**Background**

We supply builders of small machines: dispensers, test rigs, light assembly and pick-and-place stations. They need a ready-made linear axis that they can bolt down, wire up and stack into two- or three-axis sets. We want a compact ball screw linear module with its motor fitted, 40 mm size, for 200 mm of travel. It is a middle-priced catalogue product, and its price is compared line by line with others.

**Goals**

- Working stroke 200 mm, with some overtravel at each end.
- Payload 20 kg lying or 15 kg upright, centred on the carriage and close to its load face.
- 80 mm/s with a running thrust of 450 N.
- Positioning within ±0.1 mm over the stroke.
- A motor stalled against either of the module's own end stops does no damage.
- Customers can fix their own limit sensors.

**Constraints**

- The body that bolts down is 40 mm wide. Overall, without leads: at most 450 mm long, 65 mm wide and 90 mm high.
- Mass at most 3 kg, since one axis often carries another.
- It is held from below by M5 screws in two rows 20 mm apart, at any place along the body.
- The motor face is NEMA 23, so that customers can fit a motor of their own.
- Supply 24 V, 100 W, from the customer's cabinet.
- Indoors, dry, behind the machine's guard. A machine that stands the axis upright provides its own counterweight or a brake motor.
- 1,000 a year.
- We have an ordinary machine shop with turning, milling, grinding, sawing, sheet metal and welding. Outside suppliers cover castings, forgings, mouldings, extrusions, gears, heat treatment, coatings and catalogue components.

## Design

**What the carriage asks of the screw and motor**

I start with lead and torque. With a 5 mm lead and 90 % efficiency, 450 N needs 450 × 5 / (2π × 0.9) = 398 N mm, and 80 mm/s means 960 rpm. A 10 mm lead would halve the speed but ask 0.8 N m, about what a short NEMA 23 stepper gives at standstill. So the lead is 5 mm.

I choose a two-phase stepper, 56 mm long, with 0.9 N m holding and an estimated 0.4 N m at 960 rpm. That gives 2π × 0.4 × 0.9 / 0.005 = 452 N running and 1,018 N at stall. There is no reserve in the running figure. A servo would have it, but costs more with its drive, and the NEMA 23 face leaves that choice to the customer. Lifting 15 kg and a half-kilogram carriage takes 152 N, or 0.13 N m.

One full step is 5 / 200 = 0.025 mm. A rolled C7 screw may err by about 0.05 mm in 300 mm, so ±0.1 mm doesn't call for a ground one.

**One rail under the screw**

Two miniature rails with 27 mm blocks side by side would stand only 0.5 mm inside the edges of a 40 mm body, and would double the guide parts and the work of aligning them. So there is one 12 mm rail on the centre line, with the screw above it. The motor could be folded back beside the screw to save length, but 56 mm of motor beside a 48 mm carriage breaks the 65 mm width. In line, the module comes to about 400 mm, which the brief allows.

The nut sets the screw's height. The rail's top is 27.5 mm above the underside. The standard flange is 48 mm round but 40 mm across its flats. With the flats up and down and the axis at 50 mm, the flange clears the rail by 2.5 mm; its full round would strike it. The motor's lower face then stands 21.8 mm up, clear of the customer's plate.

The nut block is 48 × 40 × 62 mm. The guide's screws are 20 mm apart and the nut's barrel is 28 mm, so they can't share a length. I put the guide block at the tail end and the nut behind it. The four M3 screws pass beside the 16 mm screw with 0.5 mm to its crest, and their holes break into its passage. That is tight.

This puts the guide's centre 12.8 mm from the load's centre. Lying, 20 kg gives 196 N × 0.0128 m = 2.5 N m of pitch. Running thrust taken at the load face, 20 mm above the screw, adds 452 × 0.020 = 9.0 N m. The sum is about 11.5 N m against a catalogue static limit of 13.7. A longer guide block would help, but lengthens carriage and module. The model has the short one, but the check below calls for a longer one.

**Holding the screw at one end**

All thrust goes into one support near the motor. A deep-groove bearing would add its axial play to the positioning error, so I use a matched pair of 7000 angular contact bearings, 10 × 26 × 8 mm, preloaded face to face. I estimate that the pair takes 1.9 kN of thrust, against 1,018 N at stall. A lock nut clamps the inner rings against the screw's shoulder, and a cap clamps the outer rings against a 1.5 mm lip. Four M3 screws at 0.5 N m give 4 × 0.5 / (0.2 × 0.003) = 3.3 kN, well over the stall thrust. The cap stands 1 mm off the support, so it always seats on the ring.

The 16 mm screw is a common stock size, and its groove root of 13.4 mm leaves a clean 12.5 mm shoulder above the 10 mm journal.

Stall thrust acts 30.5 mm above the support's seat, a moment of 31 N m. A plain 10 mm upright has a 5 mm lever to its middle and would ask 6.2 kN of its screws. A 12 mm foot toward the motor makes the seat 22 mm long, and the farther M4 then takes about 1.7 kN. A 4 mm dowel carries the thrust into the base at 1,018 / 12.6 = 81 MPa.

The tail end must float. Over 290 mm and 30 K, an aluminium base outgrows a steel screw by 290 × 11e-6 × 30 = 0.1 mm. A 698 bearing is held on its journal by a circlip and slides in a plain through bore.

An Oldham coupling, 20 mm across and rated 1.2 N m, joins the shafts. It takes 0.5 mm of offset, so the motor's bearings carry little screw load.

**One groove as the datum**

Screw and rail must be parallel, or the nut binds near the ends. A single milled groove, 12.15 mm wide and 0.5 mm deep, runs the length of the base and takes both the rail and a tongue under the support. The support's bearing seat is bored in the set-up that finishes the tongue's face. Both end plates are dowelled to the base, whose dowel holes are cut in a jig that locates in the groove.

The base is a 6063-T6 extrusion, 40 × 20 × 330 mm. The customer's M5 fixings and the sensors want undercut slots, which an extrusion has from the die; at 330 m a year that beats milling them. It weighs about 0.4 kg. The same section in steel would weigh 1.2 kg and take the module past 3 kg. Two openings in the tail plate's lower edge, each 10 mm wide, let square nuts into the underside slots with both end plates on. Windows in the slots themselves would leave 14 mm at mid length where a nut finds no lip. Six more nuts wait in a side slot for sensor brackets, and the nut block has two M3 holes for a flag.

The plates, support, cap and nut block are milled from 6061-T6 and black anodised, with seats and threads masked. A thousand of each doesn't repay casting tools, and the bores would need machining anyway. The lock nut is turned from hexagon bar. Motor, coupling, screw, guide and bearings are catalogue units.

**Leads, assembly and service**

Nothing electrical moves with the carriage. Four leads leave the motor's side and end in a keyed plug; driver and supply stay in the cabinet.

Slot nuts go in first, then the rail, laid against one flank of the groove and screwed down, then the support, screwed from below. Nut block, nut and screw go on as one group. The drive bearings follow from the motor side, with lock nut and cap, and then the tail plate, bearing and circlip. The block and flange screws get their torque only now, when both ends hold the screw: 0.15 mm of radial play round the nut's barrel lets it find its line. Coupling, motor plate and motor come last.

The drive bearings can be changed from the motor end. The support's own screws are reached only from underneath, so removing it means unbolting the module.

**Check against the brief**

- Stroke: met, 208 mm between stops, 4 mm spare at each end, of which the stop rings must leave some.
- Payload: met. Lying, 2.5 of 13.7 N m. Upright, 15 kg stays within the static limit up to about 70 mm above the load face.
- 450 N at 80 mm/s: not shown, as the motor has no reserve. 398 of an estimated 400 N mm leaves nothing for the drag of bearings, wipers and seals, so a stronger motor has to be chosen, the stall sums redone and the thrust tested. At the load face the guide's static margin is only 1.2. The 11.5 N m there acts like 3.3 kN on a block with a catalogue dynamic rating of 2.8 kN, so its rated life is under 50 km. Steady work at full thrust needs a longer guide block; its life is then to be tested.
- ±0.1 mm: not shown. Warming by 30 K parts screw and base by 200 × 11e-6 × 30 = 0.07 mm, which with 0.05 mm of lead error can make 0.12 mm. The real warming, and a correction for it in the customer's controller, have to be worked out, then tested with nut backlash included.
- Stall on the stops: missed. With flat contact a slow stall acts near the screw's axis, but the tail plate's joint opens a little at its upper edge, which can shift the contact down as far as the nut block's lower edge, 20 mm under the axis. That puts 1,018 × 0.020 = 20 N m of pitch on the guide, against its 13.7. A full-speed crash may reach the bearings' 1.9 kN; there are no bumpers. Before release each stop needs an elastic ring centred on the screw's axis, to soften the crash and keep the contact central. Its thickness, its hardness and the way it is held have to be worked out and then tried in a crash; at the motor end the flange screws' heads leave a circle of only 29.5 mm round the support's 22 mm bore. The thickness comes out of the 4 mm of spare travel or lengthens the base. The model doesn't have these rings.
- Sensors: met, with side slots and flag threads.
- Stacking: not shown. The block's M4 threads on 40 × 45 mm need an adapter plate to take another base's M5 rows. The model has none, and the upper axis's roll moment on the guide has to be worked out.
- Size: met, 40 mm body; 403.5 long, 58 wide at the lead grommet, 80 high.
- Mass: met by estimate, 2.4 kg.
- M5 rows 20 mm apart: met, as both underside slots run unbroken over the base's whole length. Nuts can be added from the tail end with the plates on.
- NEMA 23 face: met, for motors with an 8 mm shaft up to 21 mm long; that leaves 1 mm to the screw's end inside the coupling.
- 24 V: met. 100 W: to be tested with the driver. Running thrust is 452 N × 0.08 m/s = 36 W at the carriage, which leaves 64 W for losses.
- Price: not costed; quotes and shop hours have to be added up before release.

The weakest point is a stall against an obstacle at load-face height: 1,018 × 0.020 + 2.5 = 23 N m, well over the guide's limit. With 20 kg aboard, thrust there must stay under about 560 N. A lower motor current can hold it there, but also eats into the running thrust, so this stays open until a longer guide block is drawn in. Screw and rail are uncovered and rely on the machine's guard. The motor plate stands 10 mm above the load face, so a payload plate may overhang the block by less than 60 mm at the motor end. Without power an upright axis runs down, hence the counterweight or brake motor.

design.py (build123d, millimetres) builds the pieces and their assembly, and ends with product, the parts list, where each made piece names the folder of its shop programs. Its other words: bodies: what moves as one, the first standing still; joins: how the copies of a body hold; joints: a tree, each at 0 in the pose drawn; after: joints that move first; flexible: thin and springy; stops: copies that meet at the end of a range; couples: gears, screws, belts and cables; cables: drawn only; order: each copy with the way it comes from, and how far; show: about six seconds of the product at work; carries: the load of its use; yearly: how many are made in a year; spec: the ratings, loads, sizes and flows of such a product; aside: pushed off its place meanwhile; drives: what moves each axis; tools: tool points with their payload; unit: two parts of one bought reducer or screw; tolerances: datums, sizes and fits that matter, by piece. Part 1 of 2:

FILE: design.py
"""40 mm ball screw linear module, 200 mm stroke: NEMA 23 stepper, 16 x 5 ball screw, MGN12C guide.

The product's y runs from the tail plate's outer face to the motor. Pieces are drawn with y up and z along the module.
"""
from math import cos, pi, radians, sin, tan

from build123d import *


# ---- Standards
PITCH = {2: 0.4, 2.5: 0.45, 3: 0.5, 4: 0.7, 5: 0.8, 6: 1}
CLEARANCE = {2: 2.2, 2.5: 2.7, 3: 3.4, 4: 4.5, 5: 5.5}
CBORE_D = {2.5: 4.8, 3: 6, 4: 8}
CAP_HEAD = {2.5: (4.5, 2), 3: (5.5, 2.5), 4: (7, 3), 5: (8.5, 4)}  # ISO 4762: head diameter, key
SET_KEY, SET_L = {3: 1.5, 6: 3}, {3: 3, 6: 5}  # ISO 4026: key, length used
DRILL_ANGLE = 140
EDGE = 0.3  # broken edges
LEAD_IN = 0.5  # mouths of seats, ends of shafts
SLIP = 0.02  # off a shaft that slides into an H7 bore
REAM_STOCK, REAM_ROOM = 0.2, 1  # a reamer's pilot hole is so much narrower and deeper
DOWEL_PRESS = 0.02  # the hole that holds a dowel is reamed so much under it
AXIS_H = 50  # screw axis above the underside

# ---- Base: 20 x 40 extrusion with slots for DIN 562 M5 square nuts
STROKE = 200
BASE_W, BASE_H, BASE_L = 40, 20, STROKE + 130
BASE_R, PROFILE_R = 1, 0.4
SLOT_X, SLOT_OPEN, SLOT_LIP = 10, 5.2, 1.5
SLOT_W, SLOT_DEPTH = 8.4, 4.7
NUT_GATE_W, NUT_GATE_H, NUT_GATE_R = 10, 4.8, 1  # openings in the tail plate's lower edge, where the mounting nuts slide into the underside slots
VOID = [(3.8, 2), (3.8, 6), (5.8, 8), (5.8, 12), (3.3, 14.5)]  # right half of the middle cavity
CORE_HOLES = [(x, BASE_H / 2) for x in (-SLOT_X, SLOT_X)]
CORE_THREAD = 11
SEAT_W, SEAT_DEPTH = 12.15, 0.5  # one milled seat carries the bearing support and the MGN12 rail, which is laid against one flank
SQUARE_NUT, SQUARE_NUT_T, SPARE_NUTS = 8, 2.7, 6

# ---- End plates
TAIL_W, TAIL_H, TAIL_T, PLATE_R = 42, 65, 9, 2
PLATE_CBORE = 4.6
PLATE_LIFT = 0.2  # the plates stay clear of the face that the base is bolted to
PLATE_DOWELS = [(x, 17) for x in (-17, 17)]  # in the base's upper corners, they put each plate's bore on the screw's axis
PLATE_DOWEL_D, PLATE_DOWEL_L, PLATE_DOWEL_IN, PLATE_DOWEL_SOCKET = 3, 10, 5, 6  # pressed into the plate, sliding in the base
TAIL_BEARING_D, TAIL_BEARING_T = 19, 6  # 698 in an H7 seat
SHIELD_RIM, SHIELD_GROOVE, SHIELD_NOTCHES = 0.5, 0.7, 10  # a bearing shield's crimped edge
MOTOR_PLATE_W, MOTOR_PLATE_H, MOTOR_PLATE_T = 56, 80, 8
NEMA_SQUARE, NEMA_PILOT_D, NEMA_PILOT_H = 47.14, 38.1, 1.6  # NEMA 23 face
MOTOR_HOLES = [(i * NEMA_SQUARE / 2, k * NEMA_SQUARE / 2) for i in (-1, 1) for k in (-1, 1)]
PILOT_SEAT, COUPLING_WAY_D = 2.2, 22

# ---- Bearing support
SUPPORT_H, SUPPORT_T, SUPPORT_R = 45, 10, 5
FOOT_L, FOOT_H = 12, 8
SUPPORT_L = SUPPORT_T + FOOT_L
TONGUE_W, SOLE_GAP = SEAT_W - 0.05, 0.2  # the tongue stands in the milled seat, the sole clears the extruded top
SUPPORT_SCREWS, SUPPORT_THREAD = [SUPPORT_L / 2 + k * 6.5 for k in (-1, 1)], 10  # M4 from below, in line with the thrust
SUPPORT_CBORE = VOID[-1][1] + 0.2  # from the underside into the roof of the cavity
DOWEL_D, DOWEL_L, DOWEL_IN = 4, 10, 6  # passes the thrust into the base
DOWEL_SOCKET = 4.3  # reamed depth in the base
CENTRE_BAND = 0.02  # plus or minus, on the tongue's face and the bearing seat's axis, so that the screw runs parallel to the rail
COUPLING_GAP = 35

# ---- Fixed end, as in an FK10 unit: a matched 7000 angular contact pair, face to face, good for 1.9 kN of thrust either way.
# The lock nut clamps the inner rings and the cap the outer rings, which gives the preload that is ground into the pair.
DRIVE_BEARING_D, DRIVE_BEARING_T = 26, 8  # one H7 seat takes both
LIP_D = 22  # the first bearing shows through the lip that it stands on
LIP_T = 1.5
BOSS_W, BOSS_R, BOSS_L = 30, 3.5, 5.3  # on the support's motor side; the cap has its outline
CAP_T, CAP_GAP, CAP_PILOT_D = 5, 1, DRIVE_BEARING_D + 0.1  # the cap centres on the outer ring and stays off the boss, even on the narrowest pair
CAP_HOLES = [(i * (BOSS_W / 2 - BOSS_R), k * (BOSS_W / 2 - BOSS_R)) for i in (-1, 1) for k in (-1, 1)]
CAP_THREAD = 8  # M3, tightened to 0.5 N m
BOSS_END, PAIR_END = SUPPORT_T + BOSS_L, LIP_T + 2 * DRIVE_BEARING_T
CAP_PILOT = PAIR_END - BOSS_END - CAP_GAP

# ---- MGN12C guide
RAIL_W, RAIL_H, RAIL_L = 12, 8, STROKE + 80
RAIL_PITCH, RAIL_END, RAIL_HOLE_D, RAIL_CBORE_D, RAIL_CBORE = 25, 15, 3.5, 6, 4.5
RAIL_HOLES = range(RAIL_END, RAIL_L, RAIL_PITCH)
GUIDE_W, GUIDE_TOP, GUIDE_UNDER, GUIDE_GAP = 27, 13, 3, 0.5
GUIDE_BODY_L, GUIDE_CAP_L, GUIDE_SEAL_L = 21.7, 5, 1.5
GUIDE_HOLES, GUIDE_THREAD = (20, 15), 3.5  # M3
SEAL_SCREWS, OIL_HOLE = [(x, 10) for x in (-7.2, 7.2)], (0, 10.4)
SEAL_SCREW_L, SEAL_HEAD_D, SEAL_HEAD_H, SEAL_HEAD_SUNK = 9, 3.6, 1, 0.7
GUIDE_BALL_D, GUIDE_BALLS, GUIDE_WAY_D = 2.381, 22, 2.44  # balls in each of two circuits
RACE_X, RACE_H, TURN_R = 6.6, 6, 2.15  # loaded row, and the half circle to the return bore
RETAINER_D, RETAINER_X = 0.3, 5.2

# ---- SFU1605 ball screw with h6 journals; the nut is DIN 69051 form B
SCREW_D, LEAD, BALL_D, BALL_R, GROOVE_R = 16, 5, 3.175, 8.3, 1.62  # BALL_R: from the axis to the balls' centres
SEAM_W, SEAM_DEPTH = 0.5, 0.15  # rolling leaves a seam along the crest
NUT_D, NUT_L, NUT_BORE = 28, 42, 17.4
FLANGE_D, FLANGE_T, FLANGE_FLATS, FLANGE_PCD = 48, 10, 40, 38
FLANGE_HOLES = [(FLANGE_PCD / 2 * cos(radians(a)), FLANGE_PCD / 2 * sin(radians(a))) for a in (-45, 0, 45, 135, 180, 225)]
PORT_ANGLE, PORT_Z, PORT_DEPTH = 157.5, 36, 6  # M6 grease port
CIRCUITS = [750, 1230, 1710]  # degrees along the crest to each deflector; all three lie in the barrel, clear of the flange
CIRCUIT_BALLS, CROSSOVER, CLIMB, LIFT = 17, 30, 45, 1.6  # half angles over which balls cross and climb the crest
DEFLECTOR_L, DEFLECTOR_W, DEFLECTOR_SKEW, CHANNEL_R = 16, 8.5, 20, 1.75
WIPER_D, WIPER_T, WIPER_GAP, WIPER_NECK = 22, 5, 0.3, 0.6
TAIL_JOURNAL_D, TAIL_COLLAR_D = 8, 11
CLIP_T, CLIP_GROOVE_D, CLIP_GROOVE_W, CLIP_TURN = 0.8, 7.6, 0.9, -35  # DIN 471, 8 mm
DRIVE_JOURNAL_D, DRIVE_COLLAR_D = 10, 12.5
LOCK_AF, LOCK_T, LOCK_NOSE, LOCK_PITCH = 17, 6, 0.5, 1  # M10 x 1
LOCK_SET_Z = (LOCK_T + LOCK_NOSE) / 2
LOCK_TIP_D, LOCK_TIP = 2, 0.5  # the brass tip of the lock screw spares the thread
SHAFT_D, SHAFT_FLAT = 8, 3.5  # motor shaft and screw stub; the flat from the axis

# ---- Oldham coupling with clamp hubs; it takes 0.5 mm of offset between the shafts
COUPLING_D = 20
COUPLING_L, HUB_L = 22, 7
TENON_W, TENON_H = 5, 3
DISC_BORE, DISC_FLOAT = 9, 0.1  # the motor shaft ends inside the disc
DISC_L = COUPLING_L - 2 * (HUB_L + DISC_FLOAT)
CLAMP_X, CLAMP_SEAT, CLAMP_SLIT = 6.5, 2.5, 1  # an M2.5 screw across the slit

# ---- Nut block
BLOCK_W, BLOCK_H, BLOCK_L = 48, 40, 62
CHANNEL_W, SCREW_WAY_D = 30, 18.5
NUT_SEAT_D, NUT_SEAT = NUT_D + 0.3, NUT_L - FLANGE_T + 1  # the nut finds the screw's line before its flange is tightened
FLANGE_THREAD = 12
GUIDE_AT = 18.2  # from the tail face to the middle of the guide block, whose seal screws stay behind that face
GUIDE_SCREWS = [(i * GUIDE_HOLES[0] / 2, GUIDE_AT + k * GUIDE_HOLES[1] / 2) for i in (-1, 1) for k in (-1, 1)]
BLOCK_CBORE = 5.5
LOAD_HOLES = [(i * 20, BLOCK_L / 2 + k * 22.5) for i in (-1, 1) for k in (-1, 1)]  # M4 on 40 x 45
LOAD_THREAD = 8
FLAG_HOLES, FLAG_THREAD = [(y, BLOCK_L / 2) for y in (-5, 5)], 5  # M3, for a sensor flag

# ---- Stepper motor, 57 x 56; z from its mounting face
MOTOR_W, MOTOR_SIDE, MOTOR_FLANGE_T, MOTOR_SHAFT_L = 56.4, 35, 5, 21
FRONT_CAP_L, STACK_L, REAR_CAP_L = 13, 31, 12
STACK_END, MOTOR_L = FRONT_CAP_L + STACK_L, FRONT_CAP_L + STACK_L + REAR_CAP_L
ROTOR_D, ROTOR_TEETH, AIR_GAP, MAGNET_D, MAGNET_T = 30, 50, 0.1, 26, 3
ROTOR_STACK_L = (STACK_L - MAGNET_T) / 2
POLES, POLE_W, YOKE_D, SHOE_T, SHOE_GAP = 8, 5, 49, 1.8, 1.6
COIL_R, COIL_H, COIL_BUILD, FORMER_T = 17, 6.2, 3.2, 0.5
MOTOR_BEARING_D, MOTOR_BEARING_T, MOTOR_BEARINGS, WAVE_T = 22, 7, (1, 47), 0.6  # 608
TIE_AT, TIE_L, TIE_CBORE = (24.7, 14), 45, 3.2
BOARD_D, BOARD_BORE, BOARD_T = 47, 33, 1
BOARD_Z = STACK_END + FORMER_T + COIL_BUILD
WIRE_D, WIRE_PITCH, WIRE_Z = 1.4, 2, 50.5
GROMMET_W, GROMMET_H = 10, 4
PLUG_L, PLUG_W, PLUG_H, PLUG_PITCH, PLUG_NOSE, PLUG_X = 14, 12.85, 4.1, 3, 6.5, 48  # Molex Micro-Fit 3.0

# ---- Places along the module
BASE_Y = TAIL_T
MOTOR_PLATE_Y = BASE_Y + BASE_L
MOTOR_Y = MOTOR_PLATE_Y + MOTOR_PLATE_T
SUPPORT_Y = MOTOR_PLATE_Y - COUPLING_GAP - SUPPORT_T
SUPPORT_AT = SUPPORT_Y - BASE_Y
RAIL_Z = BASE_H - SEAT_DEPTH
CHANNEL_DEPTH = RAIL_Z + GUIDE_TOP - (AXIS_H - BLOCK_H / 2)
BLOCK_Y = 144.5
GUIDE_Y = BLOCK_Y + GUIDE_AT
NUT_Y = BLOCK_Y + BLOCK_L + FLANGE_T - NUT_L
SCREW_Y = NUT_Y - 35 * LEAD  # a whole number of turns keeps both grooves in phase
TAIL_BEARING_Y = 2
SHOULDER_Y = SUPPORT_Y + LIP_T
LOCK_Y = SUPPORT_Y + PAIR_END
CAP_Y = LOCK_Y - CAP_PILOT
COUPLING_Y = LOCK_Y + LOCK_T + 0.5
PLUG_Y = MOTOR_Y + 10
SPARE_YS = [BASE_Y + (k + 0.5) * SQUARE_NUT for k in range(SPARE_NUTS)]


def along(y, x=0, z=AXIS_H, turn=0):
    """Places a piece with its z toward the motor and its y up."""
    return Plane((x, y, z), x_dir=(-1, 0, 0), z_dir=(0, 1, 0)).location * Rot(0, 0, turn)


def against(y, x=0, z=AXIS_H):
    """Places a piece with its z toward the tail and its y up."""
    return Plane((x, y, z), x_dir=(1, 0, 0), z_dir=(0, -1, 0)).location


def radial(angle, r, z):
    """A place r from a piece's axis, whose z points outward."""
    return Rot(0, 0, angle) * Pos(r, 0, z) * Rot(0, 90, 0)


def upward(x, y, z):
    """A place on a piece's top, whose z points up."""
    return Pos(x, y, z) * Rot(-90, 0, 0)


def downward(x, y, z):
    """A place on a piece's underside, whose z points down."""
    return Pos(x, y, z) * Rot(90, 0, 0)


def turned(points):
    """A solid of revolution about z from (radius, z) corners."""
    with BuildPart() as solid:
        with BuildSketch(Plane.XZ):
            Polygon(*points, align=None)
        revolve(axis=Axis.Z)
    return solid.part


def tap_drill(size):
    return size - PITCH[size]


def drilled_depth(size, thread):
    return thread + 3 * PITCH[size]


def point(d):
    """Length of a drill's point."""
    return d / 2 / tan(radians(DRILL_ANGLE / 2))


def blind_hole(d, depth, drill_d, drill_depth):
    """A tapped or reamed hole down from z = 0, with its pilot hole and the drill's point."""
    return turned([(0, 0), (d / 2, 0), (d / 2, -depth), (drill_d / 2, -depth), (drill_d / 2, -drill_depth), (0, -drill_depth - point(drill_d))])


def tapped_hole(size, thread):
    return blind_hole(size, thread, tap_drill(size), drilled_depth(size, thread))


def dowel_hole(d, depth, fit=0):
    return blind_hole(d + fit, depth, d - REAM_STOCK, depth + REAM_ROOM) + seat(d + fit, 1, EDGE)


def socket(d, depth):
    """A hole down from z = 0 with a chamfered mouth, reamed as far as the drill's point."""
    return turned([(0, 0), (d / 2 + EDGE, 0), (d / 2, -EDGE), (d / 2, -depth), (0, -depth - point(d - REAM_STOCK))])


def seat(d, depth, lead_in=LEAD_IN):
    """A flat-bottomed bore down from z = 0 with a chamfered mouth."""
    return turned([(0, 0), (d / 2 + lead_in, 0), (d / 2, -lead_in), (d / 2, -depth), (0, -depth)])


ON_FLOOR = (Align.CENTER, Align.CENTER, Align.MIN)
FLIP = Rot(0, 180, 0)


# ======== Made pieces
def base_section():
    mouths = [Pos(x, BASE_H) for x in (-SLOT_X, SLOT_X)] + [Pos(x, 0) * Rot(0, 0, 180) for x in (-SLOT_X, SLOT_X)]
    mouths += [Pos(side * BASE_W / 2, BASE_H / 2) * Rot(0, 0, -90 * side) for side in (-1, 1)]
    with BuildSketch() as section:
        Rectangle(BASE_W, BASE_H, align=(Align.CENTER, Align.MIN))
        with Locations(*mouths):
            Rectangle(SLOT_OPEN, 2 * SLOT_DEPTH, mode=Mode.SUBTRACT)
            with Locations((0, -(SLOT_LIP + SLOT_DEPTH) / 2)):
                Rectangle(SLOT_W, SLOT_DEPTH - SLOT_LIP, mode=Mode.SUBTRACT)
        corners = section.vertices().sort_by_distance((0, BASE_H / 2, 0))
        fillet(corners[:-4], PROFILE_R)
        fillet(section.vertices().sort_by_distance((0, BASE_H / 2, 0))[-4:], BASE_R)
        Polygon(*VOID, *[(-x, y) for x, y in reversed(VOID)], align=None, mode=Mode.SUBTRACT)
        fillet(section.face().inner_wires()[0].vertices(), BASE_R)
        with Locations(*CORE_HOLES):
            Circle(tap_drill(4) / 2, mode=Mode.SUBTRACT)
    return section.sketch


def make_base():
    section = base_section()
    with BuildPart() as base:
        extrude(section, BASE_L, dir=(0, 0, 1))
        with Locations((0, BASE_H)):
            Box(SEAT_W, 2 * SEAT_DEPTH, BASE_L, align=ON_FLOOR, mode=Mode.SUBTRACT)
        with Locations(*[upward(0, RAIL_Z, z) for z in RAIL_HOLES]):
            Hole(3 / 2, BASE_H / 2)
        for end in (FLIP, Pos(0, 0, BASE_L)):
            with Locations(*[end * Pos(*at) for at in CORE_HOLES]):
                Hole(4 / 2, CORE_THREAD)
            with Locations(*[end * Pos(*at) for at in PLATE_DOWELS]):
                add(socket(PLATE_DOWEL_D + SLIP, PLATE_DOWEL_SOCKET), mode=Mode.SUBTRACT)
        with Locations(*[downward(0, 0, SUPPORT_AT + z) for z in SUPPORT_SCREWS]):
            CounterBoreHole(CLEARANCE[4] / 2, CBORE_D[4] / 2, SUPPORT_CBORE, BASE_H)
        with Locations(upward(0, RAIL_Z, SUPPORT_AT + SUPPORT_L / 2)):
            add(dowel_hole(DOWEL_D, DOWEL_SOCKET), mode=Mode.SUBTRACT)
    return base.part


def end_plate(width, height, thickness):
    """A plate on the end of the base, located by two dowels and held by two screws: z = 0 is its inner face."""
    with BuildPart() as plate:
        with BuildSketch() as outline:
            with Locations((0, PLATE_LIFT)):
                Rectangle(width, height - PLATE_LIFT, align=(Align.CENTER, Align.MIN))
            fillet(outline.vertices().group_by(Axis.Y)[-1], PLATE_R)
        extrude(amount=thickness)
        chamfer(plate.edges().filter_by(Plane.XY), EDGE)
        with Locations(*[(x, y, thickness) for x, y in CORE_HOLES]):
            CounterBoreHole(CLEARANCE[4] / 2, CBORE_D[4] / 2, PLATE_CBORE)
        with Locations(*PLATE_DOWELS), Locations(FLIP):
            add(dowel_hole(PLATE_DOWEL_D, PLATE_DOWEL_IN, -DOWEL_PRESS), mode=Mode.SUBTRACT)
    return plate.part


def make_tail_plate():
    blank = end_plate(TAIL_W, TAIL_H, TAIL_T)
    with BuildPart() as plate:
        add(blank)
        with BuildSketch(), Locations(*[(x, 0) for x in (-SLOT_X, SLOT_X)]):
            RectangleRounded(NUT_GATE_W, 2 * NUT_GATE_H, NUT_GATE_R)
        extrude(amount=TAIL_T, mode=Mode.SUBTRACT)
        with Locations((0, AXIS_H)), Locations(FLIP, Pos(0, 0, TAIL_T)):  # bored through, so that the bearing floats as the screw warms
            add(seat(TAIL_BEARING_D, TAIL_T, EDGE), mode=Mode.SUBTRACT)
    return plate.part


def make_motor_plate():
    blank = end_plate(MOTOR_PLATE_W, MOTOR_PLATE_H, MOTOR_PLATE_T)
    with BuildPart() as plate:
        add(blank)
        with Locations((0, AXIS_H, MOTOR_PLATE_T)):
            Hole(COUPLING_WAY_D / 2)
            add(seat(NEMA_PILOT_D, PILOT_SEAT, EDGE), mode=Mode.SUBTRACT)
            with Locations(*MOTOR_HOLES):
                Hole(4 / 2)
    return plate.part


def make_bearing_support():
    with BuildPart() as support:
        with BuildSketch() as upright:
            with Locations((0, SOLE_GAP)):
                Rectangle(BASE_W, SUPPORT_H - SOLE_GAP, align=(Align.CENTER, Align.MIN))
            fillet(upright.vertices().group_by(Axis.Y)[-1], SUPPORT_R)
        extrude(amount=SUPPORT_T)
        with BuildSketch(), Locations((0, SOLE_GAP)):
            Rectangle(BASE_W, FOOT_H - SOLE_GAP, align=(Align.CENTER, Align.MIN))
            Rectangle(TONGUE_W, SOLE_GAP + SEAT_DEPTH, align=(Align.CENTER, Align.MAX))
        extrude(amount=SUPPORT_L)
        with BuildSketch(Plane.XY.offset(SUPPORT_T)), Locations((0, AXIS_H - BASE_H)):
            RectangleRounded(BOSS_W, BOSS_W, BOSS_R)
        extrude(amount=BOSS_L)
        with Locations((0, AXIS_H - BASE_H, BOSS_END)):
            add(seat(DRIVE_BEARING_D, BOSS_END - LIP_T), mode=Mode.SUBTRACT)
            with Locations(*CAP_HOLES):
                add(tapped_hole(3, CAP_THREAD), mode=Mode.SUBTRACT)
        with Locations((0, AXIS_H - BASE_H)), Locations(FLIP):
            add(seat(LIP_D, SUPPORT_T, EDGE), mode=Mode.SUBTRACT)
        with Locations(*[downward(0, -SEAT_DEPTH, z) for z in SUPPORT_SCREWS]):
            add(tapped_hole(4, SUPPORT_THREAD), mode=Mode.SUBTRACT)
        with Locations(downward(0, -SEAT_DEPTH, SUPPORT_L / 2)):
            add(dowel_hole(DOWEL_D, DOWEL_IN, -DOWEL_PRESS), mode=Mode.SUBTRACT)
    return support.part


def make_bearing_cap():
    with BuildPart() as cap:
        with BuildSketch():
            RectangleRounded(BOSS_W, BOSS_W, BOSS_R)
        extrude(amount=CAP_T)
        chamfer(cap.edges().group_by(Axis.Z)[-1], EDGE)
        Hole(LIP_D / 2)
        with Locations(FLIP):
            add(seat(CAP_PILOT_D, CAP_PILOT, EDGE), mode=Mode.SUBTRACT)
        with Locations(*CAP_HOLES):
            Hole(CLEARANCE[3] / 2)
    return cap.part


def make_nut_block():
    with BuildPart() as block:
        Box(BLOCK_W, BLOCK_H, BLOCK_L, align=ON_FLOOR)
        with Locations((0, -BLOCK_H / 2)):
            Box(CHANNEL_W, 2 * CHANNEL_DEPTH, BLOCK_L, align=ON_FLOOR, mode=Mode.SUBTRACT)
        with Locations((0, 0, BLOCK_L)):
            Hole(SCREW_WAY_D / 2)
            add(seat(NUT_SEAT_D, NUT_SEAT), mode=Mode.SUBTRACT)
            with Locations(*FLANGE_HOLES):
                add(tapped_hole(5, FLANGE_THREAD), mode=Mode.SUBTRACT)
        with Locations(*[upward(x, BLOCK_H / 2, z) for x, z in GUIDE_SCREWS]):
            CounterBoreHole(CLEARANCE[3] / 2, CBORE_D[3] / 2, BLOCK_CBORE)
        with Locations(*[upward(x, BLOCK_H / 2, z) for x, z in LOAD_HOLES]):
            add(tapped_hole(4, LOAD_THREAD), mode=Mode.SUBTRACT)
        with Locations(*[Pos(0, y) * radial(0, BLOCK_W / 2, z) for y, z in FLAG_HOLES]):
            add(tapped_hole(3, FLAG_THREAD), mode=Mode.SUBTRACT)
    return block.part


def make_lock_nut():
    corner = LOCK_AF / 2 / cos(radians(30))
    bevel = (corner - LOCK_AF / 2 + EDGE) * tan(radians(30))
    bore, face = DRIVE_JOURNAL_D / 2, LOCK_AF / 2 - EDGE
    with BuildPart() as nut:
        with BuildSketch():
            RegularPolygon(corner, 6)
        extrude(amount=LOCK_T)
        add(turned([(bore, 0), (DRIVE_COLLAR_D / 2, 0), (DRIVE_COLLAR_D / 2, LOCK_NOSE), (face, LOCK_NOSE), (2 * corner - face, LOCK_NOSE + 2 * bevel),
                    (2 * corner - face, LOCK_T - 2 * bevel), (face, LOCK_T), (bore, LOCK_T)]), mode=Mode.INTERSECT)
        with Locations(radial(90, 0, LOCK_SET_Z)):
            Cylinder(3 / 2, LOCK_AF, align=ON_FLOOR, mode=Mode.SUBTRACT)
    return nut.part


# ======== Coupling
CLAMP_SCREW = upward(CLAMP_X, CLAMP_SEAT, HUB_L / 2)


def make_coupling_hub():
    """z = 0 is its outer end; the tenon runs along y, square to the slit."""
    with BuildPart() as hub:
        Cylinder(COUPLING_D / 2, HUB_L, align=ON_FLOOR)
        Hole(SHAFT_D / 2)
        chamfer(hub.edges().group_by(Axis.Z)[0], EDGE)
        with BuildSketch(Plane.XY.offset(HUB_L)):
            Circle(COUPLING_D / 2)
            Rectangle(TENON_W, 2 * COUPLING_D, mode=Mode.INTERSECT)
            Circle(DISC_BORE / 2, mode=Mode.SUBTRACT)
        extrude(amount=TENON_H)
        Box(COUPLING_D, CLAMP_SLIT, HUB_L, align=(Align.MIN, Align.CENTER, Align.MIN), mode=Mode.SUBTRACT)
        with Locations(CLAMP_SCREW):
            Hole(2.5 / 2)
            Hole(CLEARANCE[2.5] / 2, CLAMP_SEAT)
            Cylinder(CBORE_D[2.5] / 2, COUPLING_D, align=ON_FLOOR, mode=Mode.SUBTRACT)
    return hub.part


def make_coupling_disc():
    with BuildPart() as disc:
        Cylinder(COUPLING_D / 2, DISC_L, align=ON_FLOOR)
        Hole(DISC_BORE / 2)
        with Locations(Pos(), Pos(0, 0, DISC_L) * Rot(0, 0, 90)):  # the tenons slide in these without backlash
            Box(TENON_W, 2 * COUPLING_D, 2 * TENON_H, mode=Mode.SUBTRACT)
    return disc.part


# ======== Ball screw set
def groove_turn(section):
    """One right-handed turn of a groove whose section lies in the XZ plane."""
    return Solid.sweep(section, Wire([Edge.make_helix(LEAD, LEAD, BALL_R)]), is_frenet=True)


def make_ball_screw():
    clip, collar = TAIL_BEARING_Y - SCREW_Y, TAIL_BEARING_Y + TAIL_BEARING_T - SCREW_Y
    shoulder, stub = SHOULDER_Y - SCREW_Y, COUPLING_Y - SCREW_Y
    first, last, end = collar + 1.5, shoulder - 0.8, stub + HUB_L
    tail, drive, shaft, crest = TAIL_JOURNAL_D / 2, DRIVE_JOURNAL_D / 2, (SHAFT_D - SLIP) / 2, SCREW_D / 2
    with BuildSketch(Plane.XZ) as section:
        with BuildLine():
            race = CenterArc((BALL_R, 0), GROOVE_R, 115, 130)
            Polyline(race @ 1, (crest + 0.2, -2.05), (crest + 0.2, 2.05), race @ 0)  # rolled shoulders
        make_face()
    with BuildSketch(Plane.XZ) as vee, Locations((crest, LEAD / 2)):
        Polygon((-SEAM_DEPTH, 0), (SEAM_DEPTH, -SEAM_W), (SEAM_DEPTH, SEAM_W), align=None)
    groove, seam = groove_turn(section.sketch.face()), groove_turn(vee.sketch.face())
    with BuildPart() as screw:
        add(turned([(0, 3.5), (0.8, 3), (0.8, 1.5), (1.7, 0), (tail - EDGE, 0), (tail, EDGE),  # centre hole, DIN 332 A1.6
                    (tail, clip - CLIP_GROOVE_W), (CLIP_GROOVE_D / 2, clip - CLIP_GROOVE_W), (CLIP_GROOVE_D / 2, clip), (tail, clip),
                    (tail, collar), (TAIL_COLLAR_D / 2, collar), (TAIL_COLLAR_D / 2, first), (crest, first),
                    (crest, last), (DRIVE_COLLAR_D / 2, last), (DRIVE_COLLAR_D / 2, shoulder), (drive, shoulder),
                    (drive, stub - LEAD_IN), (drive - LEAD_IN, stub), (shaft, stub), (shaft, end - LEAD_IN), (shaft - LEAD_IN, end), (0, end)]),
            rotation=(0, 0, -90))
        with Locations(*[(0, 0, turn * LEAD) for turn in range(int(first // LEAD) - 1, int(last // LEAD) + 2)]):
            add(groove, mode=Mode.SUBTRACT, clean=False)
            add(seam, mode=Mode.SUBTRACT, clean=False)
        with Locations((0, SHAFT_FLAT, stub + 1)):  # the screw is held by this flat while its lock nut is tightened
            Box(SHAFT_D, 1, HUB_L, align=(Align.CENTER, Align.MIN, Align.MIN), mode=Mode.SUBTRACT)
    return screw.part


def ball_path(angle):
    """A ball's centre in a nut circuit, -180 to 180 degrees from the deflector, where it steps back one lead."""
    back = LEAD / 2 * sin(pi / 2 * max(-1, min(1, angle / CROSSOVER)))
    r = BALL_R + LIFT * cos(pi / 2 * min(1, abs(angle) / CLIMB)) ** 2
    return Vector(r * cos(radians(angle)), r * sin(radians(angle)), LEAD * angle / 360 - back)


CIRCUIT_PLACES = [Pos(0, 0, LEAD * a / 360 + LEAD / 2) * Rot(0, 0, a % 360) for a in CIRCUITS]
WIPER_ZS = (0, NUT_L - WIPER_T)
PORT = radial(PORT_ANGLE, FLANGE_D / 2, PORT_Z)
PORT_FLOOR = PORT * Pos(0, 0, -PORT_DEPTH)


def ball_circuit(way, count, d):
    """Loose balls spread evenly round a closed way."""
    with BuildPart() as balls:
        with Locations(*[way @ (k / count) for k in range(count)]):
            Sphere(d / 2)
    return balls.part


def make_nut_balls():
    return ball_circuit(Edge.make_spline([ball_path(a) for a in range(-180, 180, 5)], periodic=True), CIRCUIT_BALLS, BALL_D)


def deflector_window():
    with BuildPart() as window:
        with BuildSketch(Plane.YZ):
            SlotOverall(DEFLECTOR_L, DEFLECTOR_W, rotation=-DEFLECTOR_SKEW)
        extrude(amount=NUT_D)
    return window.part


def make_ball_nut():
    body = NUT_L - FLANGE_T
    with BuildSketch(Plane.XZ) as section:
        with BuildLine():
            race = CenterArc((BALL_R, 0), GROOVE_R, -90, 180)
            Line(race @ 1, race @ 0)
        make_face()
    groove, window = groove_turn(section.sketch.face()), deflector_window()
    bore, recess, barrel, rim = NUT_BORE / 2, WIPER_D / 2, (NUT_D - SLIP) / 2, FLANGE_D / 2
    with BuildPart() as nut:
        add(turned([(recess, 0), (barrel - LEAD_IN, 0), (barrel, LEAD_IN), (barrel, body), (rim, body), (rim, NUT_L - LEAD_IN), (rim - LEAD_IN, NUT_L),
                    (recess, NUT_L), (recess, WIPER_ZS[1]), (bore, WIPER_ZS[1]), (bore, WIPER_T), (recess, WIPER_T)]), rotation=(0, 0, 90))
        with Locations(*[(0, 0, turn * LEAD) for turn in range(NUT_L // LEAD)]):
            add(groove, mode=Mode.SUBTRACT, clean=False)
        with Locations(*CIRCUIT_PLACES):
            add(window, mode=Mode.SUBTRACT, clean=False)
        Box(2 * FLANGE_D, FLANGE_FLATS, 3 * NUT_L, mode=Mode.INTERSECT)
        with Locations(*FLANGE_HOLES):
            Hole(CLEARANCE[5] / 2, NUT_L)
        with Locations(PORT):
            CounterBoreHole(0.8, 6 / 2, PORT_DEPTH, rim - SCREW_D / 2)
        with Locations(*[radial(270, 0, z + WIPER_T / 2) for z in WIPER_ZS]):
            Cylinder(3 / 2, FLANGE_D, align=ON_FLOOR, mode=Mode.SUBTRACT)
    return nut.part


def make_deflector():
    window = deflector_window()
    way = Edge.make_spline([(p.Y, p.Z) for p in map(ball_path, range(-50, 51, 10))])
    banks = [[way @ (k / 12) + (way % (k / 12)).cross(Vector(0, 0, side * CHANNEL_R)) for k in range(13)] for side in (-1, 1)]
    run_out = Vector(3, 0.3)
    with BuildPart() as channel:
        with BuildSketch(Plane.YZ):  # the S that leads the balls back one turn
            with BuildLine():
                for bank in banks:
                    Spline(*bank)
                for end, out in ((0, -run_out), (-1, run_out)):
                    Polyline(banks[0][end], banks[0][end] + out, banks[1][end] + out, banks[1][end])
            make_face()
        extrude(amount=NUT_D / 2, dir=(1, 0, 0))
        with BuildSketch():  # its floor, which lets them rise over the crest
            Circle(BALL_R + CHANNEL_R)
            with Locations((LIFT + CHANNEL_R, 0)):
                Circle(BALL_R)
        extrude(amount=DEFLECTOR_L, both=True, mode=Mode.INTERSECT)
    with BuildPart() as deflector:
        Cylinder(NUT_D / 2 - 0.2, DEFLECTOR_L, rotation=(0, 0, 180))
        Cylinder(NUT_BORE / 2, DEFLECTOR_L, rotation=(0, 0, 180), mode=Mode.SUBTRACT)
        add(window, mode=Mode.INTERSECT)
        add(channel.part, mode=Mode.SUBTRACT)
    return deflector.part


def make_wiper():
    bore, rim, middle = SCREW_D / 2 + WIPER_GAP, WIPER_D / 2, WIPER_T / 2
    with BuildSketch(Plane.XZ) as section:
        with BuildLine():
            tip = CenterArc((BALL_R, 0), GROOVE_R - WIPER_GAP, 100, 160)
            Polyline(tip @ 1, (bore + 1, -GROOVE_R), (bore + 1, GROOVE_R), tip @ 0)
        make_face()
    lip = groove_turn(section.sketch.face())
    with BuildPart() as wiper:
        add(turned([(bore, -LEAD), (rim, -LEAD), (rim, middle - 1.6), (rim - WIPER_NECK, middle - 1.6), (rim - WIPER_NECK, middle + 1.6),
                    (rim, middle + 1.6), (rim, WIPER_T + LEAD), (bore, WIPER_T + LEAD)]), rotation=(0, 0, 90))
        with Locations(*[Pos(0, 0, turn * LEAD) * Rot(0, 0, 180) for turn in (-0.5, 0.5)]):
            add(lip, clean=False)
        Box(NUT_D, NUT_D, WIPER_T, align=ON_FLOOR, mode=Mode.INTERSECT)
    return wiper.part


# ======== Linear guide; y = 0 is the rail's underside
def make_rail():
    with BuildPart() as rail:
        with BuildSketch() as section:
            Rectangle(RAIL_W, RAIL_H, align=(Align.CENTER, Align.MIN))
            chamfer(section.vertices().group_by(Axis.Y)[-1], EDGE)
            with Locations((-RACE_X, RACE_H), (RACE_X, RACE_H)):
                Circle(GUIDE_WAY_D / 2, mode=Mode.SUBTRACT)
                Rectangle(2 * (RACE_X - RETAINER_X + RETAINER_D), 2 * RETAINER_D, mode=Mode.SUBTRACT)
        extrude(amount=RAIL_L)
        with Locations(*[upward(0, RAIL_H, z) for z in RAIL_HOLES]):
            Hole(RAIL_HOLE_D / 2)
            add(seat(RAIL_CBORE_D, RAIL_CBORE, 0.2), mode=Mode.SUBTRACT)
    return rail.part


def guide_section(inset, gap, corner):
    """The saddle that body, caps and seals share: inset from the body's outline, gap to the rail."""
    with BuildSketch() as section:
        with Locations((0, GUIDE_UNDER)):
            Rectangle(GUIDE_W - 2 * inset, GUIDE_TOP - GUIDE_UNDER - inset, align=(Align.CENTER, Align.MIN))
        chamfer(section.vertices().group_by(Axis.Y)[-1], corner)
        Rectangle(RAIL_W + 2 * gap, 2 * (RAIL_H + gap), mode=Mode.SUBTRACT)
    return section.sketch


def make_guide_block():
    section = guide_section(0, GUIDE_GAP, EDGE)
    with BuildPart() as block:
        extrude(section, GUIDE_BODY_L / 2, both=True)
        with Locations(*[(side * x, RACE_H) for side in (-1, 1) for x in (RACE_X, RACE_X + 2 * TURN_R)]):
            Hole(GUIDE_WAY_D / 2)
        with Locations(upward(0, GUIDE_TOP, 0)), GridLocations(*GUIDE_HOLES, 2, 2):
            add(blind_hole(3, GUIDE_THREAD, tap_drill(3), GUIDE_THREAD + 0.8), mode=Mode.SUBTRACT)
        with Locations(*[(x, y, end * GUIDE_BODY_L / 2) for x, y in SEAL_SCREWS for end in (-1, 1)]):
            Hole(2 / 2, 4)
    return block.part


def make_guide_end_cap():
    section = guide_section(0.1, GUIDE_GAP, 1.2)
    with BuildPart() as cap:
        extrude(section, GUIDE_CAP_L, dir=(0, 0, 1))
        with Locations(*[(side * (RACE_X + TURN_R), RACE_H) for side in (-1, 1)]):
            Torus(TURN_R, GUIDE_WAY_D / 2 + 0.03, rotation=(90, 0, -90), mode=Mode.SUBTRACT)
        with Locations(*SEAL_SCREWS):
            Hole(CLEARANCE[2] / 2)
        with Locations(OIL_HOLE):
            Hole(0.8)
        with Locations((0, RACE_H, GUIDE_CAP_L)):  # notch for the retainers' hooks
            Box(2 * (RACE_X + TURN_R), RETAINER_D, 2 * RETAINER_D, mode=Mode.SUBTRACT)
    return cap.part


def make_guide_seal():
    section = guide_section(0.3, 0.05, 1.3)
    with BuildPart() as seal:
        extrude(section, GUIDE_SEAL_L, dir=(0, 0, 1))
        with Locations((-RACE_X, RACE_H), (RACE_X, RACE_H)):  # lips that wipe the races
            Cylinder(GUIDE_WAY_D / 2 - 0.05, GUIDE_SEAL_L, align=ON_FLOOR)
        with Locations(*[(x, y, GUIDE_SEAL_L) for x, y in SEAL_SCREWS]):
            CounterBoreHole(CLEARANCE[2] / 2, SEAL_HEAD_D / 2, SEAL_HEAD_SUNK)
        with Locations(OIL_HOLE):
            Hole(0.8)
    return seal.part


def make_seal_screw():
    with BuildPart() as screw:
        Cylinder(SEAL_HEAD_D / 2, SEAL_HEAD_H, align=ON_FLOOR)
        fillet(screw.edges().sort_by(Axis.Z)[-1], 0.25)
        with Locations(*[Pos(0, 0, SEAL_HEAD_H) * Rot(0, 0, a) for a in (0, 90)]):
            Box(2, 0.5, 1.4, mode=Mode.SUBTRACT)
        with Locations(FLIP):
            Cylinder(2 / 2, SEAL_SCREW_L, align=ON_FLOOR)
    return screw.part


def make_ball_retainer():
    reach, half = RACE_X + TURN_R, GUIDE_BODY_L / 2 + GUIDE_CAP_L - RETAINER_D / 2
    with BuildPart() as wire:
        with BuildLine(Plane.XZ) as way:
            FilletPolyline((reach, -half), (RETAINER_X, -half), (RETAINER_X, half), (reach, half), radius=0.5)
        with BuildSketch(Plane(way.line @ 0, z_dir=way.line % 0)):
            Circle(RETAINER_D / 2)
        sweep()
    return wire.part


def make_guide_balls():
    with BuildSketch(Plane.XZ) as circuit:
        SlotCenterToCenter(GUIDE_BODY_L, 2 * TURN_R, rotation=90)
    return ball_circuit(circuit.sketch.face().outer_wire(), GUIDE_BALLS, GUIDE_BALL_D)


# ======== Stepper motor
TIE_PLACES = [Rot(0, 0, a) * Pos(*TIE_AT) for a in range(0, 360, 90)]
WIRE_OFFSETS = (-1.5, -0.5, 0.5, 1.5)


def motor_section():
    """The square body, notched at each corner for the mounting screws."""
    with BuildSketch() as section:
        Rectangle(MOTOR_W, MOTOR_SIDE)
        Rectangle(MOTOR_SIDE, MOTOR_W)
        fillet(section.vertices().sort_by_distance((0, 0, 0))[4:], 1.5)
        fillet(section.vertices().sort_by_distance((0, 0, 0))[:4], 6)
    return section.sketch


def make_motor_front_cap():
    section = motor_section()
    hub, seat_end = MOTOR_BEARING_D / 2, MOTOR_BEARINGS[0] + MOTOR_BEARING_T
    with BuildPart() as cap:
        extrude(section, FRONT_CAP_L, dir=(0, 0, 1))
        with BuildSketch():
            RectangleRounded(MOTOR_W, MOTOR_W, 4)
            with Locations(*MOTOR_HOLES):
                Circle(5 / 2, mode=Mode.SUBTRACT)
        extrude(amount=MOTOR_FLANGE_T)
        with Locations(FLIP):
            Cylinder(NEMA_PILOT_D / 2 - SLIP, NEMA_PILOT_H, align=ON_FLOOR)
        chamfer(cap.edges().sort_by(Axis.Z)[0], EDGE)
        add(turned([(0, -NEMA_PILOT_H), (8, -NEMA_PILOT_H), (8, MOTOR_BEARINGS[0]), (hub, MOTOR_BEARINGS[0]), (hub, seat_end), (hub + 2, seat_end),
                    (hub + 2, 3), (YOKE_D / 2, 3), (YOKE_D / 2, FRONT_CAP_L), (0, FRONT_CAP_L)]), mode=Mode.SUBTRACT)
        with Locations((0, 0, FRONT_CAP_L)), Locations(*TIE_PLACES):
            add(tapped_hole(3, 7), mode=Mode.SUBTRACT)
    return cap.part


def make_motor_stator():
    section, bore = motor_section(), ROTOR_D / 2 + AIR_GAP
    with BuildPart() as stator:
        with BuildSketch():
            add(section)
            Circle(YOKE_D / 2, mode=Mode.SUBTRACT)
            Circle(bore + SHOE_T)
            with PolarLocations(0, POLES):
                Rectangle(YOKE_D / 2 + 1, POLE_W, align=(Align.MIN, Align.CENTER))
            Circle(bore, mode=Mode.SUBTRACT)
            with PolarLocations(bore, POLES, 180 / POLES):
                Rectangle(3 * SHOE_T, SHOE_GAP, mode=Mode.SUBTRACT)
            with PolarLocations(0, POLES), PolarLocations(bore, 5, -2 * 360 / ROTOR_TEETH, 5 * 360 / ROTOR_TEETH):
                Rectangle(1.4, 1, mode=Mode.SUBTRACT)
            with Locations(*TIE_PLACES):
                Circle(CLEARANCE[3] / 2, mode=Mode.SUBTRACT)
        extrude(amount=STACK_L)
    return stator.part


def make_motor_rear_cap():
    section = motor_section()
    hub, start, floor = MOTOR_BEARING_D / 2, MOTOR_BEARINGS[1] - STACK_END, REAR_CAP_L - 2.5
    with BuildPart() as cap:
        extrude(section, REAR_CAP_L, dir=(0, 0, 1))
        chamfer(cap.edges().group_by(Axis.Z)[-1], EDGE)
        add(turned([(0, 0), (YOKE_D / 2, 0), (YOKE_D / 2, floor), (hub + 2, floor), (hub + 2, start), (hub, start),
                    (hub, start + MOTOR_BEARING_T + WAVE_T), (0, start + MOTOR_BEARING_T + WAVE_T)]), mode=Mode.SUBTRACT)
        with Locations((0, 0, REAR_CAP_L)), Locations(*TIE_PLACES):
            CounterBoreHole(CLEARANCE[3] / 2, 5.7 / 2, TIE_CBORE)
        with Locations((-MOTOR_W / 2, 0, WIRE_Z - STACK_END)):
            Box(12, GROMMET_W, GROMMET_H, mode=Mode.SUBTRACT)
    return cap.part


def pole_sleeve(inner, outer, height):
    """A sleeve round a stator pole, from inner to outer off its faces."""
    with BuildPart() as sleeve:
        with BuildSketch():
            RectangleRounded(STACK_L + 2 * outer, POLE_W + 2 * outer, outer)
            Rectangle(STACK_L + 2 * inner, POLE_W + 2 * inner, mode=Mode.SUBTRACT)
        extrude(amount=height)
    return sleeve.part


def make_motor_coil():
    return pole_sleeve(FORMER_T, FORMER_T + COIL_BUILD, COIL_H - 2 * FORMER_T)


def make_coil_former():
    blank, coil = pole_sleeve(0, FORMER_T + COIL_BUILD, COIL_H), make_motor_coil()
    with BuildPart() as former:
        add(blank)
        with Locations((0, 0, FORMER_T)):
            add(coil, mode=Mode.SUBTRACT)
    return former.part


def make_motor_board():
    with BuildPart() as board:
        Cylinder(BOARD_D / 2, BOARD_T, align=ON_FLOOR)
        Hole(BOARD_BORE / 2)
        with Locations(*[(-BOARD_BORE / 2 - 2, k * WIRE_PITCH, BOARD_T) for k in WIRE_OFFSETS]):  # solder posts
            Box(1, 1.4, 2.6, align=ON_FLOOR)
    return board.part


def make_motor_grommet():
    with BuildPart() as grommet:
        Box(GROMMET_H + 2, GROMMET_W + 2, 1.5, align=ON_FLOOR)
        fillet(grommet.edges().filter_by(Axis.Z), 1)
        with Locations(FLIP):
            Box(GROMMET_H, GROMMET_W, (MOTOR_W - YOKE_D) / 2, align=ON_FLOOR)
        with Locations(*[(0, k * WIRE_PITCH) for k in WIRE_OFFSETS]):
            Hole(WIRE_D / 2)
    return grommet.part


def make_motor_shaft():
    with BuildPart() as shaft:
        with Locations((0, 0, -MOTOR_SHAFT_L)):
            Cylinder((SHAFT_D - SLIP) / 2, MOTOR_SHAFT_L, align=ON_FLOOR)
        Cylinder(SHAFT_D / 2, MOTOR_BEARINGS[1] + MOTOR_BEARING_T, align=ON_FLOOR)
        chamfer(shaft.edges().sort_by(Axis.Z)[0], LEAD_IN)
        with Locations((0, SHAFT_FLAT, -MOTOR_SHAFT_L)):
            Box(SHAFT_D, 1, 15, align=(Align.CENTER, Align.MIN, Align.MIN), mode=Mode.SUBTRACT)
    return shaft.part


def make_motor_rotor():
    with BuildPart() as stack:
        with BuildSketch():
            Circle(ROTOR_D / 2)
            Circle(SHAFT_D / 2, mode=Mode.SUBTRACT)
            with PolarLocations(ROTOR_D / 2, ROTOR_TEETH):
                Rectangle(1.8, 1, mode=Mode.SUBTRACT)
        extrude(amount=ROTOR_STACK_L)
    return stack.part


def ring(outside, bore, length):
    with BuildPart() as part:
        Cylinder(outside / 2, length, align=ON_FLOOR)
        Hole(bore / 2)
    return part.part


def make_rotor_magnet():
    return ring(MAGNET_D, SHAFT_D, MAGNET_T)


def make_wave_washer():
    return ring(MOTOR_BEARING_D - 0.4, 17, WAVE_T)  # drawn flat at its fitted height


def make_motor_plug():
    with BuildPart() as plug:
        Box(PLUG_W, PLUG_L - PLUG_NOSE, PLUG_H, align=(Align.CENTER, Align.MAX, Align.MIN))
        with BuildSketch(Plane.XZ.offset(PLUG_L)), Locations(*[(k * PLUG_PITCH, PLUG_H / 2) for k in WIRE_OFFSETS]):  # a sleeve for each contact
            Rectangle(2.5, 2.5)
            Rectangle(1.2, 1.2, mode=Mode.SUBTRACT)
        extrude(amount=-PLUG_NOSE)
        with BuildSketch(Plane.YZ), Locations((0, PLUG_H)):  # thumb latch
            Polygon((-5, 0), (-5, 1.6), (-1, 1.6), (-1, 2.8), (-12, 2.8), (-12, 1.6), (-10.5, 0.6), (-10.5, 1.6), (-6.5, 1.6), (-6.5, 0), align=None)
        extrude(amount=2, both=True)
    return plug.part


# ======== Bearings and fasteners
def make_inner_ring(bore, land, width):
    with BuildPart() as inner:
        Cylinder(land / 2, width, align=ON_FLOOR)
        Hole(bore / 2)
        chamfer(inner.edges().filter_by(GeomType.CIRCLE), 0.15)
    return inner.part


def make_outer_ring(outside, shield, land, width):
    """The outer ring with its two sunken shields, each crimped in by a notched rim."""
    rim = shield / 2 - SHIELD_RIM
    with BuildPart() as outer:  # balls, cage and shields are drawn as one with the ring
        Cylinder(outside / 2, width, align=ON_FLOOR)
        chamfer(outer.edges().filter_by(GeomType.CIRCLE), EDGE)
        Hole(land / 2 + 0.1)
        with Locations((0, 0, 0), (0, 0, width)):
            Hole(shield / 2, EDGE)
        with BuildSketch(Plane.XY, Plane.XY.offset(width)):
            Circle(rim)
            Circle(rim - SHIELD_GROOVE, mode=Mode.SUBTRACT)
            with PolarLocations(rim, SHIELD_NOTCHES, 180 / SHIELD_NOTCHES):
                Rectangle(3 * SHIELD_RIM, 0.4)
            Circle(shield / 2, mode=Mode.INTERSECT)
        extrude(amount=2 * EDGE, both=True, mode=Mode.SUBTRACT)
    return outer.part


def make_circlip():
    eye_r, eye_angle, blend_r = 5.3, 28, 20
    with BuildPart() as clip:
        with BuildSketch() as outline:
            with Locations((0, -0.3)):
                Circle(CLIP_GROOVE_D / 2 + 1.2)
            with PolarLocations(eye_r, 2, 90 - eye_angle, 4 * eye_angle):
                Circle(1.6)
                Circle(0.6, mode=Mode.SUBTRACT)
            Circle(CLIP_GROOVE_D / 2, mode=Mode.SUBTRACT)
            Rectangle(2, 2 * eye_r, align=(Align.CENTER, Align.MIN), mode=Mode.SUBTRACT)
            fillet(outline.edges().sort_by(SortBy.LENGTH)[-1].vertices(), blend_r)
        extrude(amount=CLIP_T)
    return clip.part


def make_cap_screw(size, length):
    head, key = CAP_HEAD[size]
    with BuildPart() as screw:
        Cylinder(head / 2, size, align=ON_FLOOR)
        with Locations(FLIP):
            Cylinder(size / 2, length, align=ON_FLOOR)
        ends = screw.edges().filter_by(GeomType.CIRCLE).sort_by(Axis.Z)
        chamfer([ends[0], ends[-1]], size / 10)
        with BuildSketch(Plane.XY.offset(size)):
            RegularPolygon(key / 2, 6, major_radius=False)
        extrude(amount=-0.55 * size, mode=Mode.SUBTRACT)
    return screw.part


def make_set_screw(size):
    length = SET_L[size]
    with BuildPart() as screw:
        with Locations(FLIP):
            Cylinder(size / 2, length, align=ON_FLOOR)
        chamfer(screw.edges().sort_by(Axis.Z)[0], 0.12 * size)
        with BuildSketch():
            RegularPolygon(SET_KEY[size] / 2, 6, major_radius=False)
        extrude(amount=-0.4 * length, mode=Mode.SUBTRACT)
    return screw.part


def make_lock_screw():
    body = make_set_screw(3)
    with BuildPart() as screw:
        add(body)
        with Locations((0, 0, -SET_L[3] - LOCK_TIP)):
            Cylinder(LOCK_TIP_D / 2, LOCK_TIP, align=ON_FLOOR)
    return screw.part


def make_square_nut():
    half = SQUARE_NUT / 2
    with BuildPart() as nut:
        Box(SQUARE_NUT, SQUARE_NUT, SQUARE_NUT_T, align=ON_FLOOR)
        fillet(nut.edges().filter_by(Axis.Z), EDGE)
        add(turned([(5 / 2, 0), (2 * half, 0), (2 * half, SQUARE_NUT_T - 1.5), (half - EDGE, SQUARE_NUT_T),
                    (5 / 2 + EDGE, SQUARE_NUT_T), (5 / 2, SQUARE_NUT_T - EDGE)]), mode=Mode.INTERSECT)
    return nut.part


def make_dowel(d=DOWEL_D, length=DOWEL_L):
    with BuildPart() as dowel:
        Cylinder(d / 2, length, align=ON_FLOOR)
        chamfer(dowel.edges().filter_by(GeomType.CIRCLE), d / 10)
    return dowel.part

if __name__ == "__main__":
    motor, nut, guide = along(MOTOR_Y), along(NUT_Y), along(GUIDE_Y, z=RAIL_Z)
    guide_ends = [guide * end * Pos(0, 0, GUIDE_BODY_L / 2) for end in (FLIP, Pos())]
    poles = [motor * radial(k * 360 / POLES, COIL_R, FRONT_CAP_L + STACK_L / 2) for k in range(POLES)]
    drive_bearings = [along(SHOULDER_Y), against(LOCK_Y)]
    hubs = [along(COUPLING_Y), against(COUPLING_Y + COUPLING_L) * Rot(0, 0, -90)]
    nut_depth = SLOT_LIP + SQUARE_NUT_T

    square_nut, plate_dowel = make_square_nut(), make_dowel(PLATE_DOWEL_D, PLATE_DOWEL_L)
    m3x8, m3x12, m3x35, m3_tie = make_cap_screw(3, 8), make_cap_screw(3, 12), make_cap_screw(3, 35), make_cap_screw(3, TIE_L)
    m4x12, m5x20, m3_set = make_cap_screw(4, 12), make_cap_screw(5, 20), make_set_screw(3)
    hub, clamp_screw = make_coupling_hub(), make_cap_screw(2.5, 8)
    drive_inner, drive_outer = make_inner_ring(DRIVE_JOURNAL_D, 15.1, DRIVE_BEARING_T), make_outer_ring(DRIVE_BEARING_D, 20.6, 15.1, DRIVE_BEARING_T)
    motor_inner, motor_outer = make_inner_ring(SHAFT_D, 12.5, MOTOR_BEARING_T), make_outer_ring(MOTOR_BEARING_D, 19.6, 12.5, MOTOR_BEARING_T)
    nut_balls, deflector, wiper = make_nut_balls(), make_deflector(), make_wiper()
    guide_balls, end_cap, seal, seal_screw, retainer = make_guide_balls(), make_guide_end_cap(), make_guide_seal(), make_seal_screw(), make_ball_retainer()
    coil, former, rotor = make_motor_coil(), make_coil_former(), make_motor_rotor()

    assembly = Compound(children=[
        along(BASE_Y, z=0) * make_base(),  # Base-1
        against(BASE_Y, z=0) * make_tail_plate(),  # Tail plate-1
        along(MOTOR_PLATE_Y, z=0) * make_motor_plate(),  # Motor plate-1
        along(SUPPORT_Y, z=BASE_H) * make_bearing_support(),  # Bearing support-1
        along(BLOCK_Y) * make_nut_block(),  # Nut block-1
        along(CAP_Y) * make_bearing_cap(),  # Bearing cap-1
        along(LOCK_Y) * make_lock_nut(),  # Lock nut-1

        *[place * hub for place in hubs],  # Coupling hub
        along(COUPLING_Y + HUB_L + DISC_FLOAT) * make_coupling_disc(),  # Coupling disc-1

        along(SCREW_Y) * make_ball_screw(),  # Ball screw-1
        nut * make_ball_nut(),  # Ball nut-1
        *[nut * place * deflector for place in CIRCUIT_PLACES],  # Deflector
        *[nut * place * nut_balls for place in CIRCUIT_PLACES],  # Nut ball circuit
        *[nut * Pos(0, 0, z) * Rot(0, 0, 360 * z / LEAD) * wiper for z in WIPER_ZS],  # Wiper
        *[nut * radial(270, WIPER_D / 2 - WIPER_NECK + SET_L[3], z + WIPER_T / 2) * m3_set for z in WIPER_ZS],  # Wiper screw
        nut * PORT_FLOOR * Pos(0, 0, SET_L[6]) * make_set_screw(6),  # Grease screw-1

        along(BASE_Y, z=RAIL_Z) * make_rail(),  # Rail-1
        guide * make_guide_block(),  # Guide block-1
        *[end * end_cap for end in guide_ends],  # Guide end cap
        *[end * Pos(0, 0, GUIDE_CAP_L) * seal for end in guide_ends],  # Guide seal
        *[end * Pos(x, y, GUIDE_CAP_L + GUIDE_SEAL_L - SEAL_HEAD_SUNK) * seal_screw for end in guide_ends for x, y in SEAL_SCREWS],  # Seal screw
        *[guide * Pos(side * (RACE_X + TURN_R), RACE_H) * guide_balls for side in (-1, 1)],  # Guide ball circuit
        *[guide * Pos(0, RACE_H) * side * retainer for side in (Pos(), FLIP)],  # Ball retainer

        motor * make_motor_front_cap(),  # Motor front cap-1
        motor * Pos(0, 0, FRONT_CAP_L) * make_motor_stator(),  # Motor stator-1
        motor * Pos(0, 0, STACK_END) * make_motor_rear_cap(),  # Motor rear cap-1
        *[pole * former for pole in poles],  # Coil former
        *[pole * Pos(0, 0, FORMER_T) * coil for pole in poles],  # Motor coil
        motor * Pos(0, 0, BOARD_Z) * make_motor_board(),  # Motor board-1
        motor * radial(180, MOTOR_W / 2, WIRE_Z) * make_motor_grommet(),  # Motor grommet-1
        *[motor * place * Pos(0, 0, MOTOR_L - TIE_CBORE) * m3_tie for place in TIE_PLACES],  # Tie screw
        motor * make_motor_shaft(),  # Motor shaft-1
        motor * Pos(0, 0, FRONT_CAP_L) * rotor,  # Motor rotor-1
        motor * Pos(0, 0, STACK_END - ROTOR_STACK_L) * Rot(0, 0, 180 / ROTOR_TEETH) * rotor,  # Motor rotor-2
        motor * Pos(0, 0, FRONT_CAP_L + ROTOR_STACK_L) * make_rotor_magnet(),  # Rotor magnet-1
        *[motor * Pos(0, 0, z) * motor_inner for z in MOTOR_BEARINGS],  # Motor bearing inner
        *[motor * Pos(0, 0, z) * motor_outer for z in MOTOR_BEARINGS],  # Motor bearing outer
        motor * Pos(0, 0, MOTOR_BEARINGS[1] + MOTOR_BEARING_T) * make_wave_washer(),  # Wave washer-1
        Pos(PLUG_X, PLUG_Y, 0) * make_motor_plug(),  # Motor plug-1

        *[place * drive_inner for place in drive_bearings],  # Drive bearing inner
        *[place * drive_outer for place in drive_bearings],  # Drive bearing outer
        along(TAIL_BEARING_Y) * make_inner_ring(TAIL_JOURNAL_D, 11.5, TAIL_BEARING_T),  # Tail bearing inner-1
        along(TAIL_BEARING_Y) * make_outer_ring(TAIL_BEARING_D, 17.6, 11.5, TAIL_BEARING_T),  # Tail bearing outer-1
        along(TAIL_BEARING_Y - CLIP_T, turn=CLIP_TURN) * make_circlip(),  # Circlip-1

        Pos(0, SUPPORT_Y + SUPPORT_L / 2, RAIL_Z + DOWEL_IN - DOWEL_L) * make_dowel(),  # Dowel-1
        *[along(BASE_Y - PLATE_DOWEL_IN, x, z) * plate_dowel for x, z in PLATE_DOWELS],  # Plate dowel
        *[against(MOTOR_PLATE_Y + PLATE_DOWEL_IN, x, z) * plate_dowel for x, z in PLATE_DOWELS],  # Plate dowel
        *[along(CAP_Y) * Pos(x, y, CAP_T) * m3x12 for x, y in CAP_HOLES],  # Bearing cap screw
        *[against(PLATE_CBORE, x, z) * m4x12 for x, z in CORE_HOLES],  # Plate screw
        *[along(MOTOR_Y - PLATE_CBORE, x, z) * m4x12 for x, z in CORE_HOLES],  # Plate screw
        *[motor * Pos(x, y, MOTOR_FLANGE_T) * m4x12 for x, y in MOTOR_HOLES],  # Motor screw
        *[Pos(0, BASE_Y + y, RAIL_Z + RAIL_H - RAIL_CBORE) * m3x8 for y in RAIL_HOLES],  # Rail screw
        *[Pos(x, BLOCK_Y + y, AXIS_H + BLOCK_H / 2 - BLOCK_CBORE) * m3x35 for x, y in GUIDE_SCREWS],  # Block screw
        *[nut * Pos(x, y, NUT_L) * m5x20 for x, y in FLANGE_HOLES],  # Flange screw
        *[Pos(0, SUPPORT_Y + y, SUPPORT_CBORE) * FLIP * m4x12 for y in SUPPORT_SCREWS],  # Support screw
        *[Pos(nut_depth - BASE_W / 2, y, BASE_H / 2) * Rot(0, -90, 0) * square_nut for y in SPARE_YS],  # Slot nut
        *[place * CLAMP_SCREW * clamp_screw for place in hubs],  # Coupling screw
        along(LOCK_Y) * radial(90, DRIVE_JOURNAL_D / 2 + LOCK_TIP + SET_L[3], LOCK_SET_Z) * make_lock_screw(),  # Lock screw-1
    ])


def copies(name, last, first=1):
    return [f"{name}-{k}" for k in range(first, last + 1)]


def thread(size, start, end, male=False, pitch=None):
    return {"male": male, "d": size, "pitch": pitch or PITCH[size], "from": start, "to": end}


def motor_lead(k, colour):
    """From its post on the ring board, through the grommet and down to the plug."""
    y, z, x = MOTOR_Y + WIRE_Z, AXIS_H + k * WIRE_PITCH, PLUG_X + k * PLUG_PITCH
    return {"d": WIRE_D, "finish": f"{colour} plastic", "through": [
        ["frame", [BOARD_BORE / 2 + 2.5, y, z], [1, 0, 0]], ["frame", [MOTOR_W / 2 + 3, y, z], [1, 0, 0]],
        ["frame", [x, y, AXIS_H / 2], [0, 0, -1]], ["frame", [x, y - 22, PLUG_H / 2], [0, -1, 0]], ["frame", [x, PLUG_Y, PLUG_H / 2], [0, -1, 0]]]}


SCREW_SET = "ball screw SFU1605-3 C7 with flanged nut and machined ends"
GUIDE_SET = f"linear guide MGN12C with {RAIL_L} mm rail"
MOTOR = "stepper motor NEMA 23, 57 x 56, 1.8 deg, 24 V 3 A, 0.9 N m"
DRIVE_BEARING = "angular contact ball bearing 7000AC 10 x 26 x 8, shielded, matched DF pair with light preload"
COUPLING = "Oldham coupling 20 x 22 with clamp hubs for 8 mm shafts, 1.2 N m"
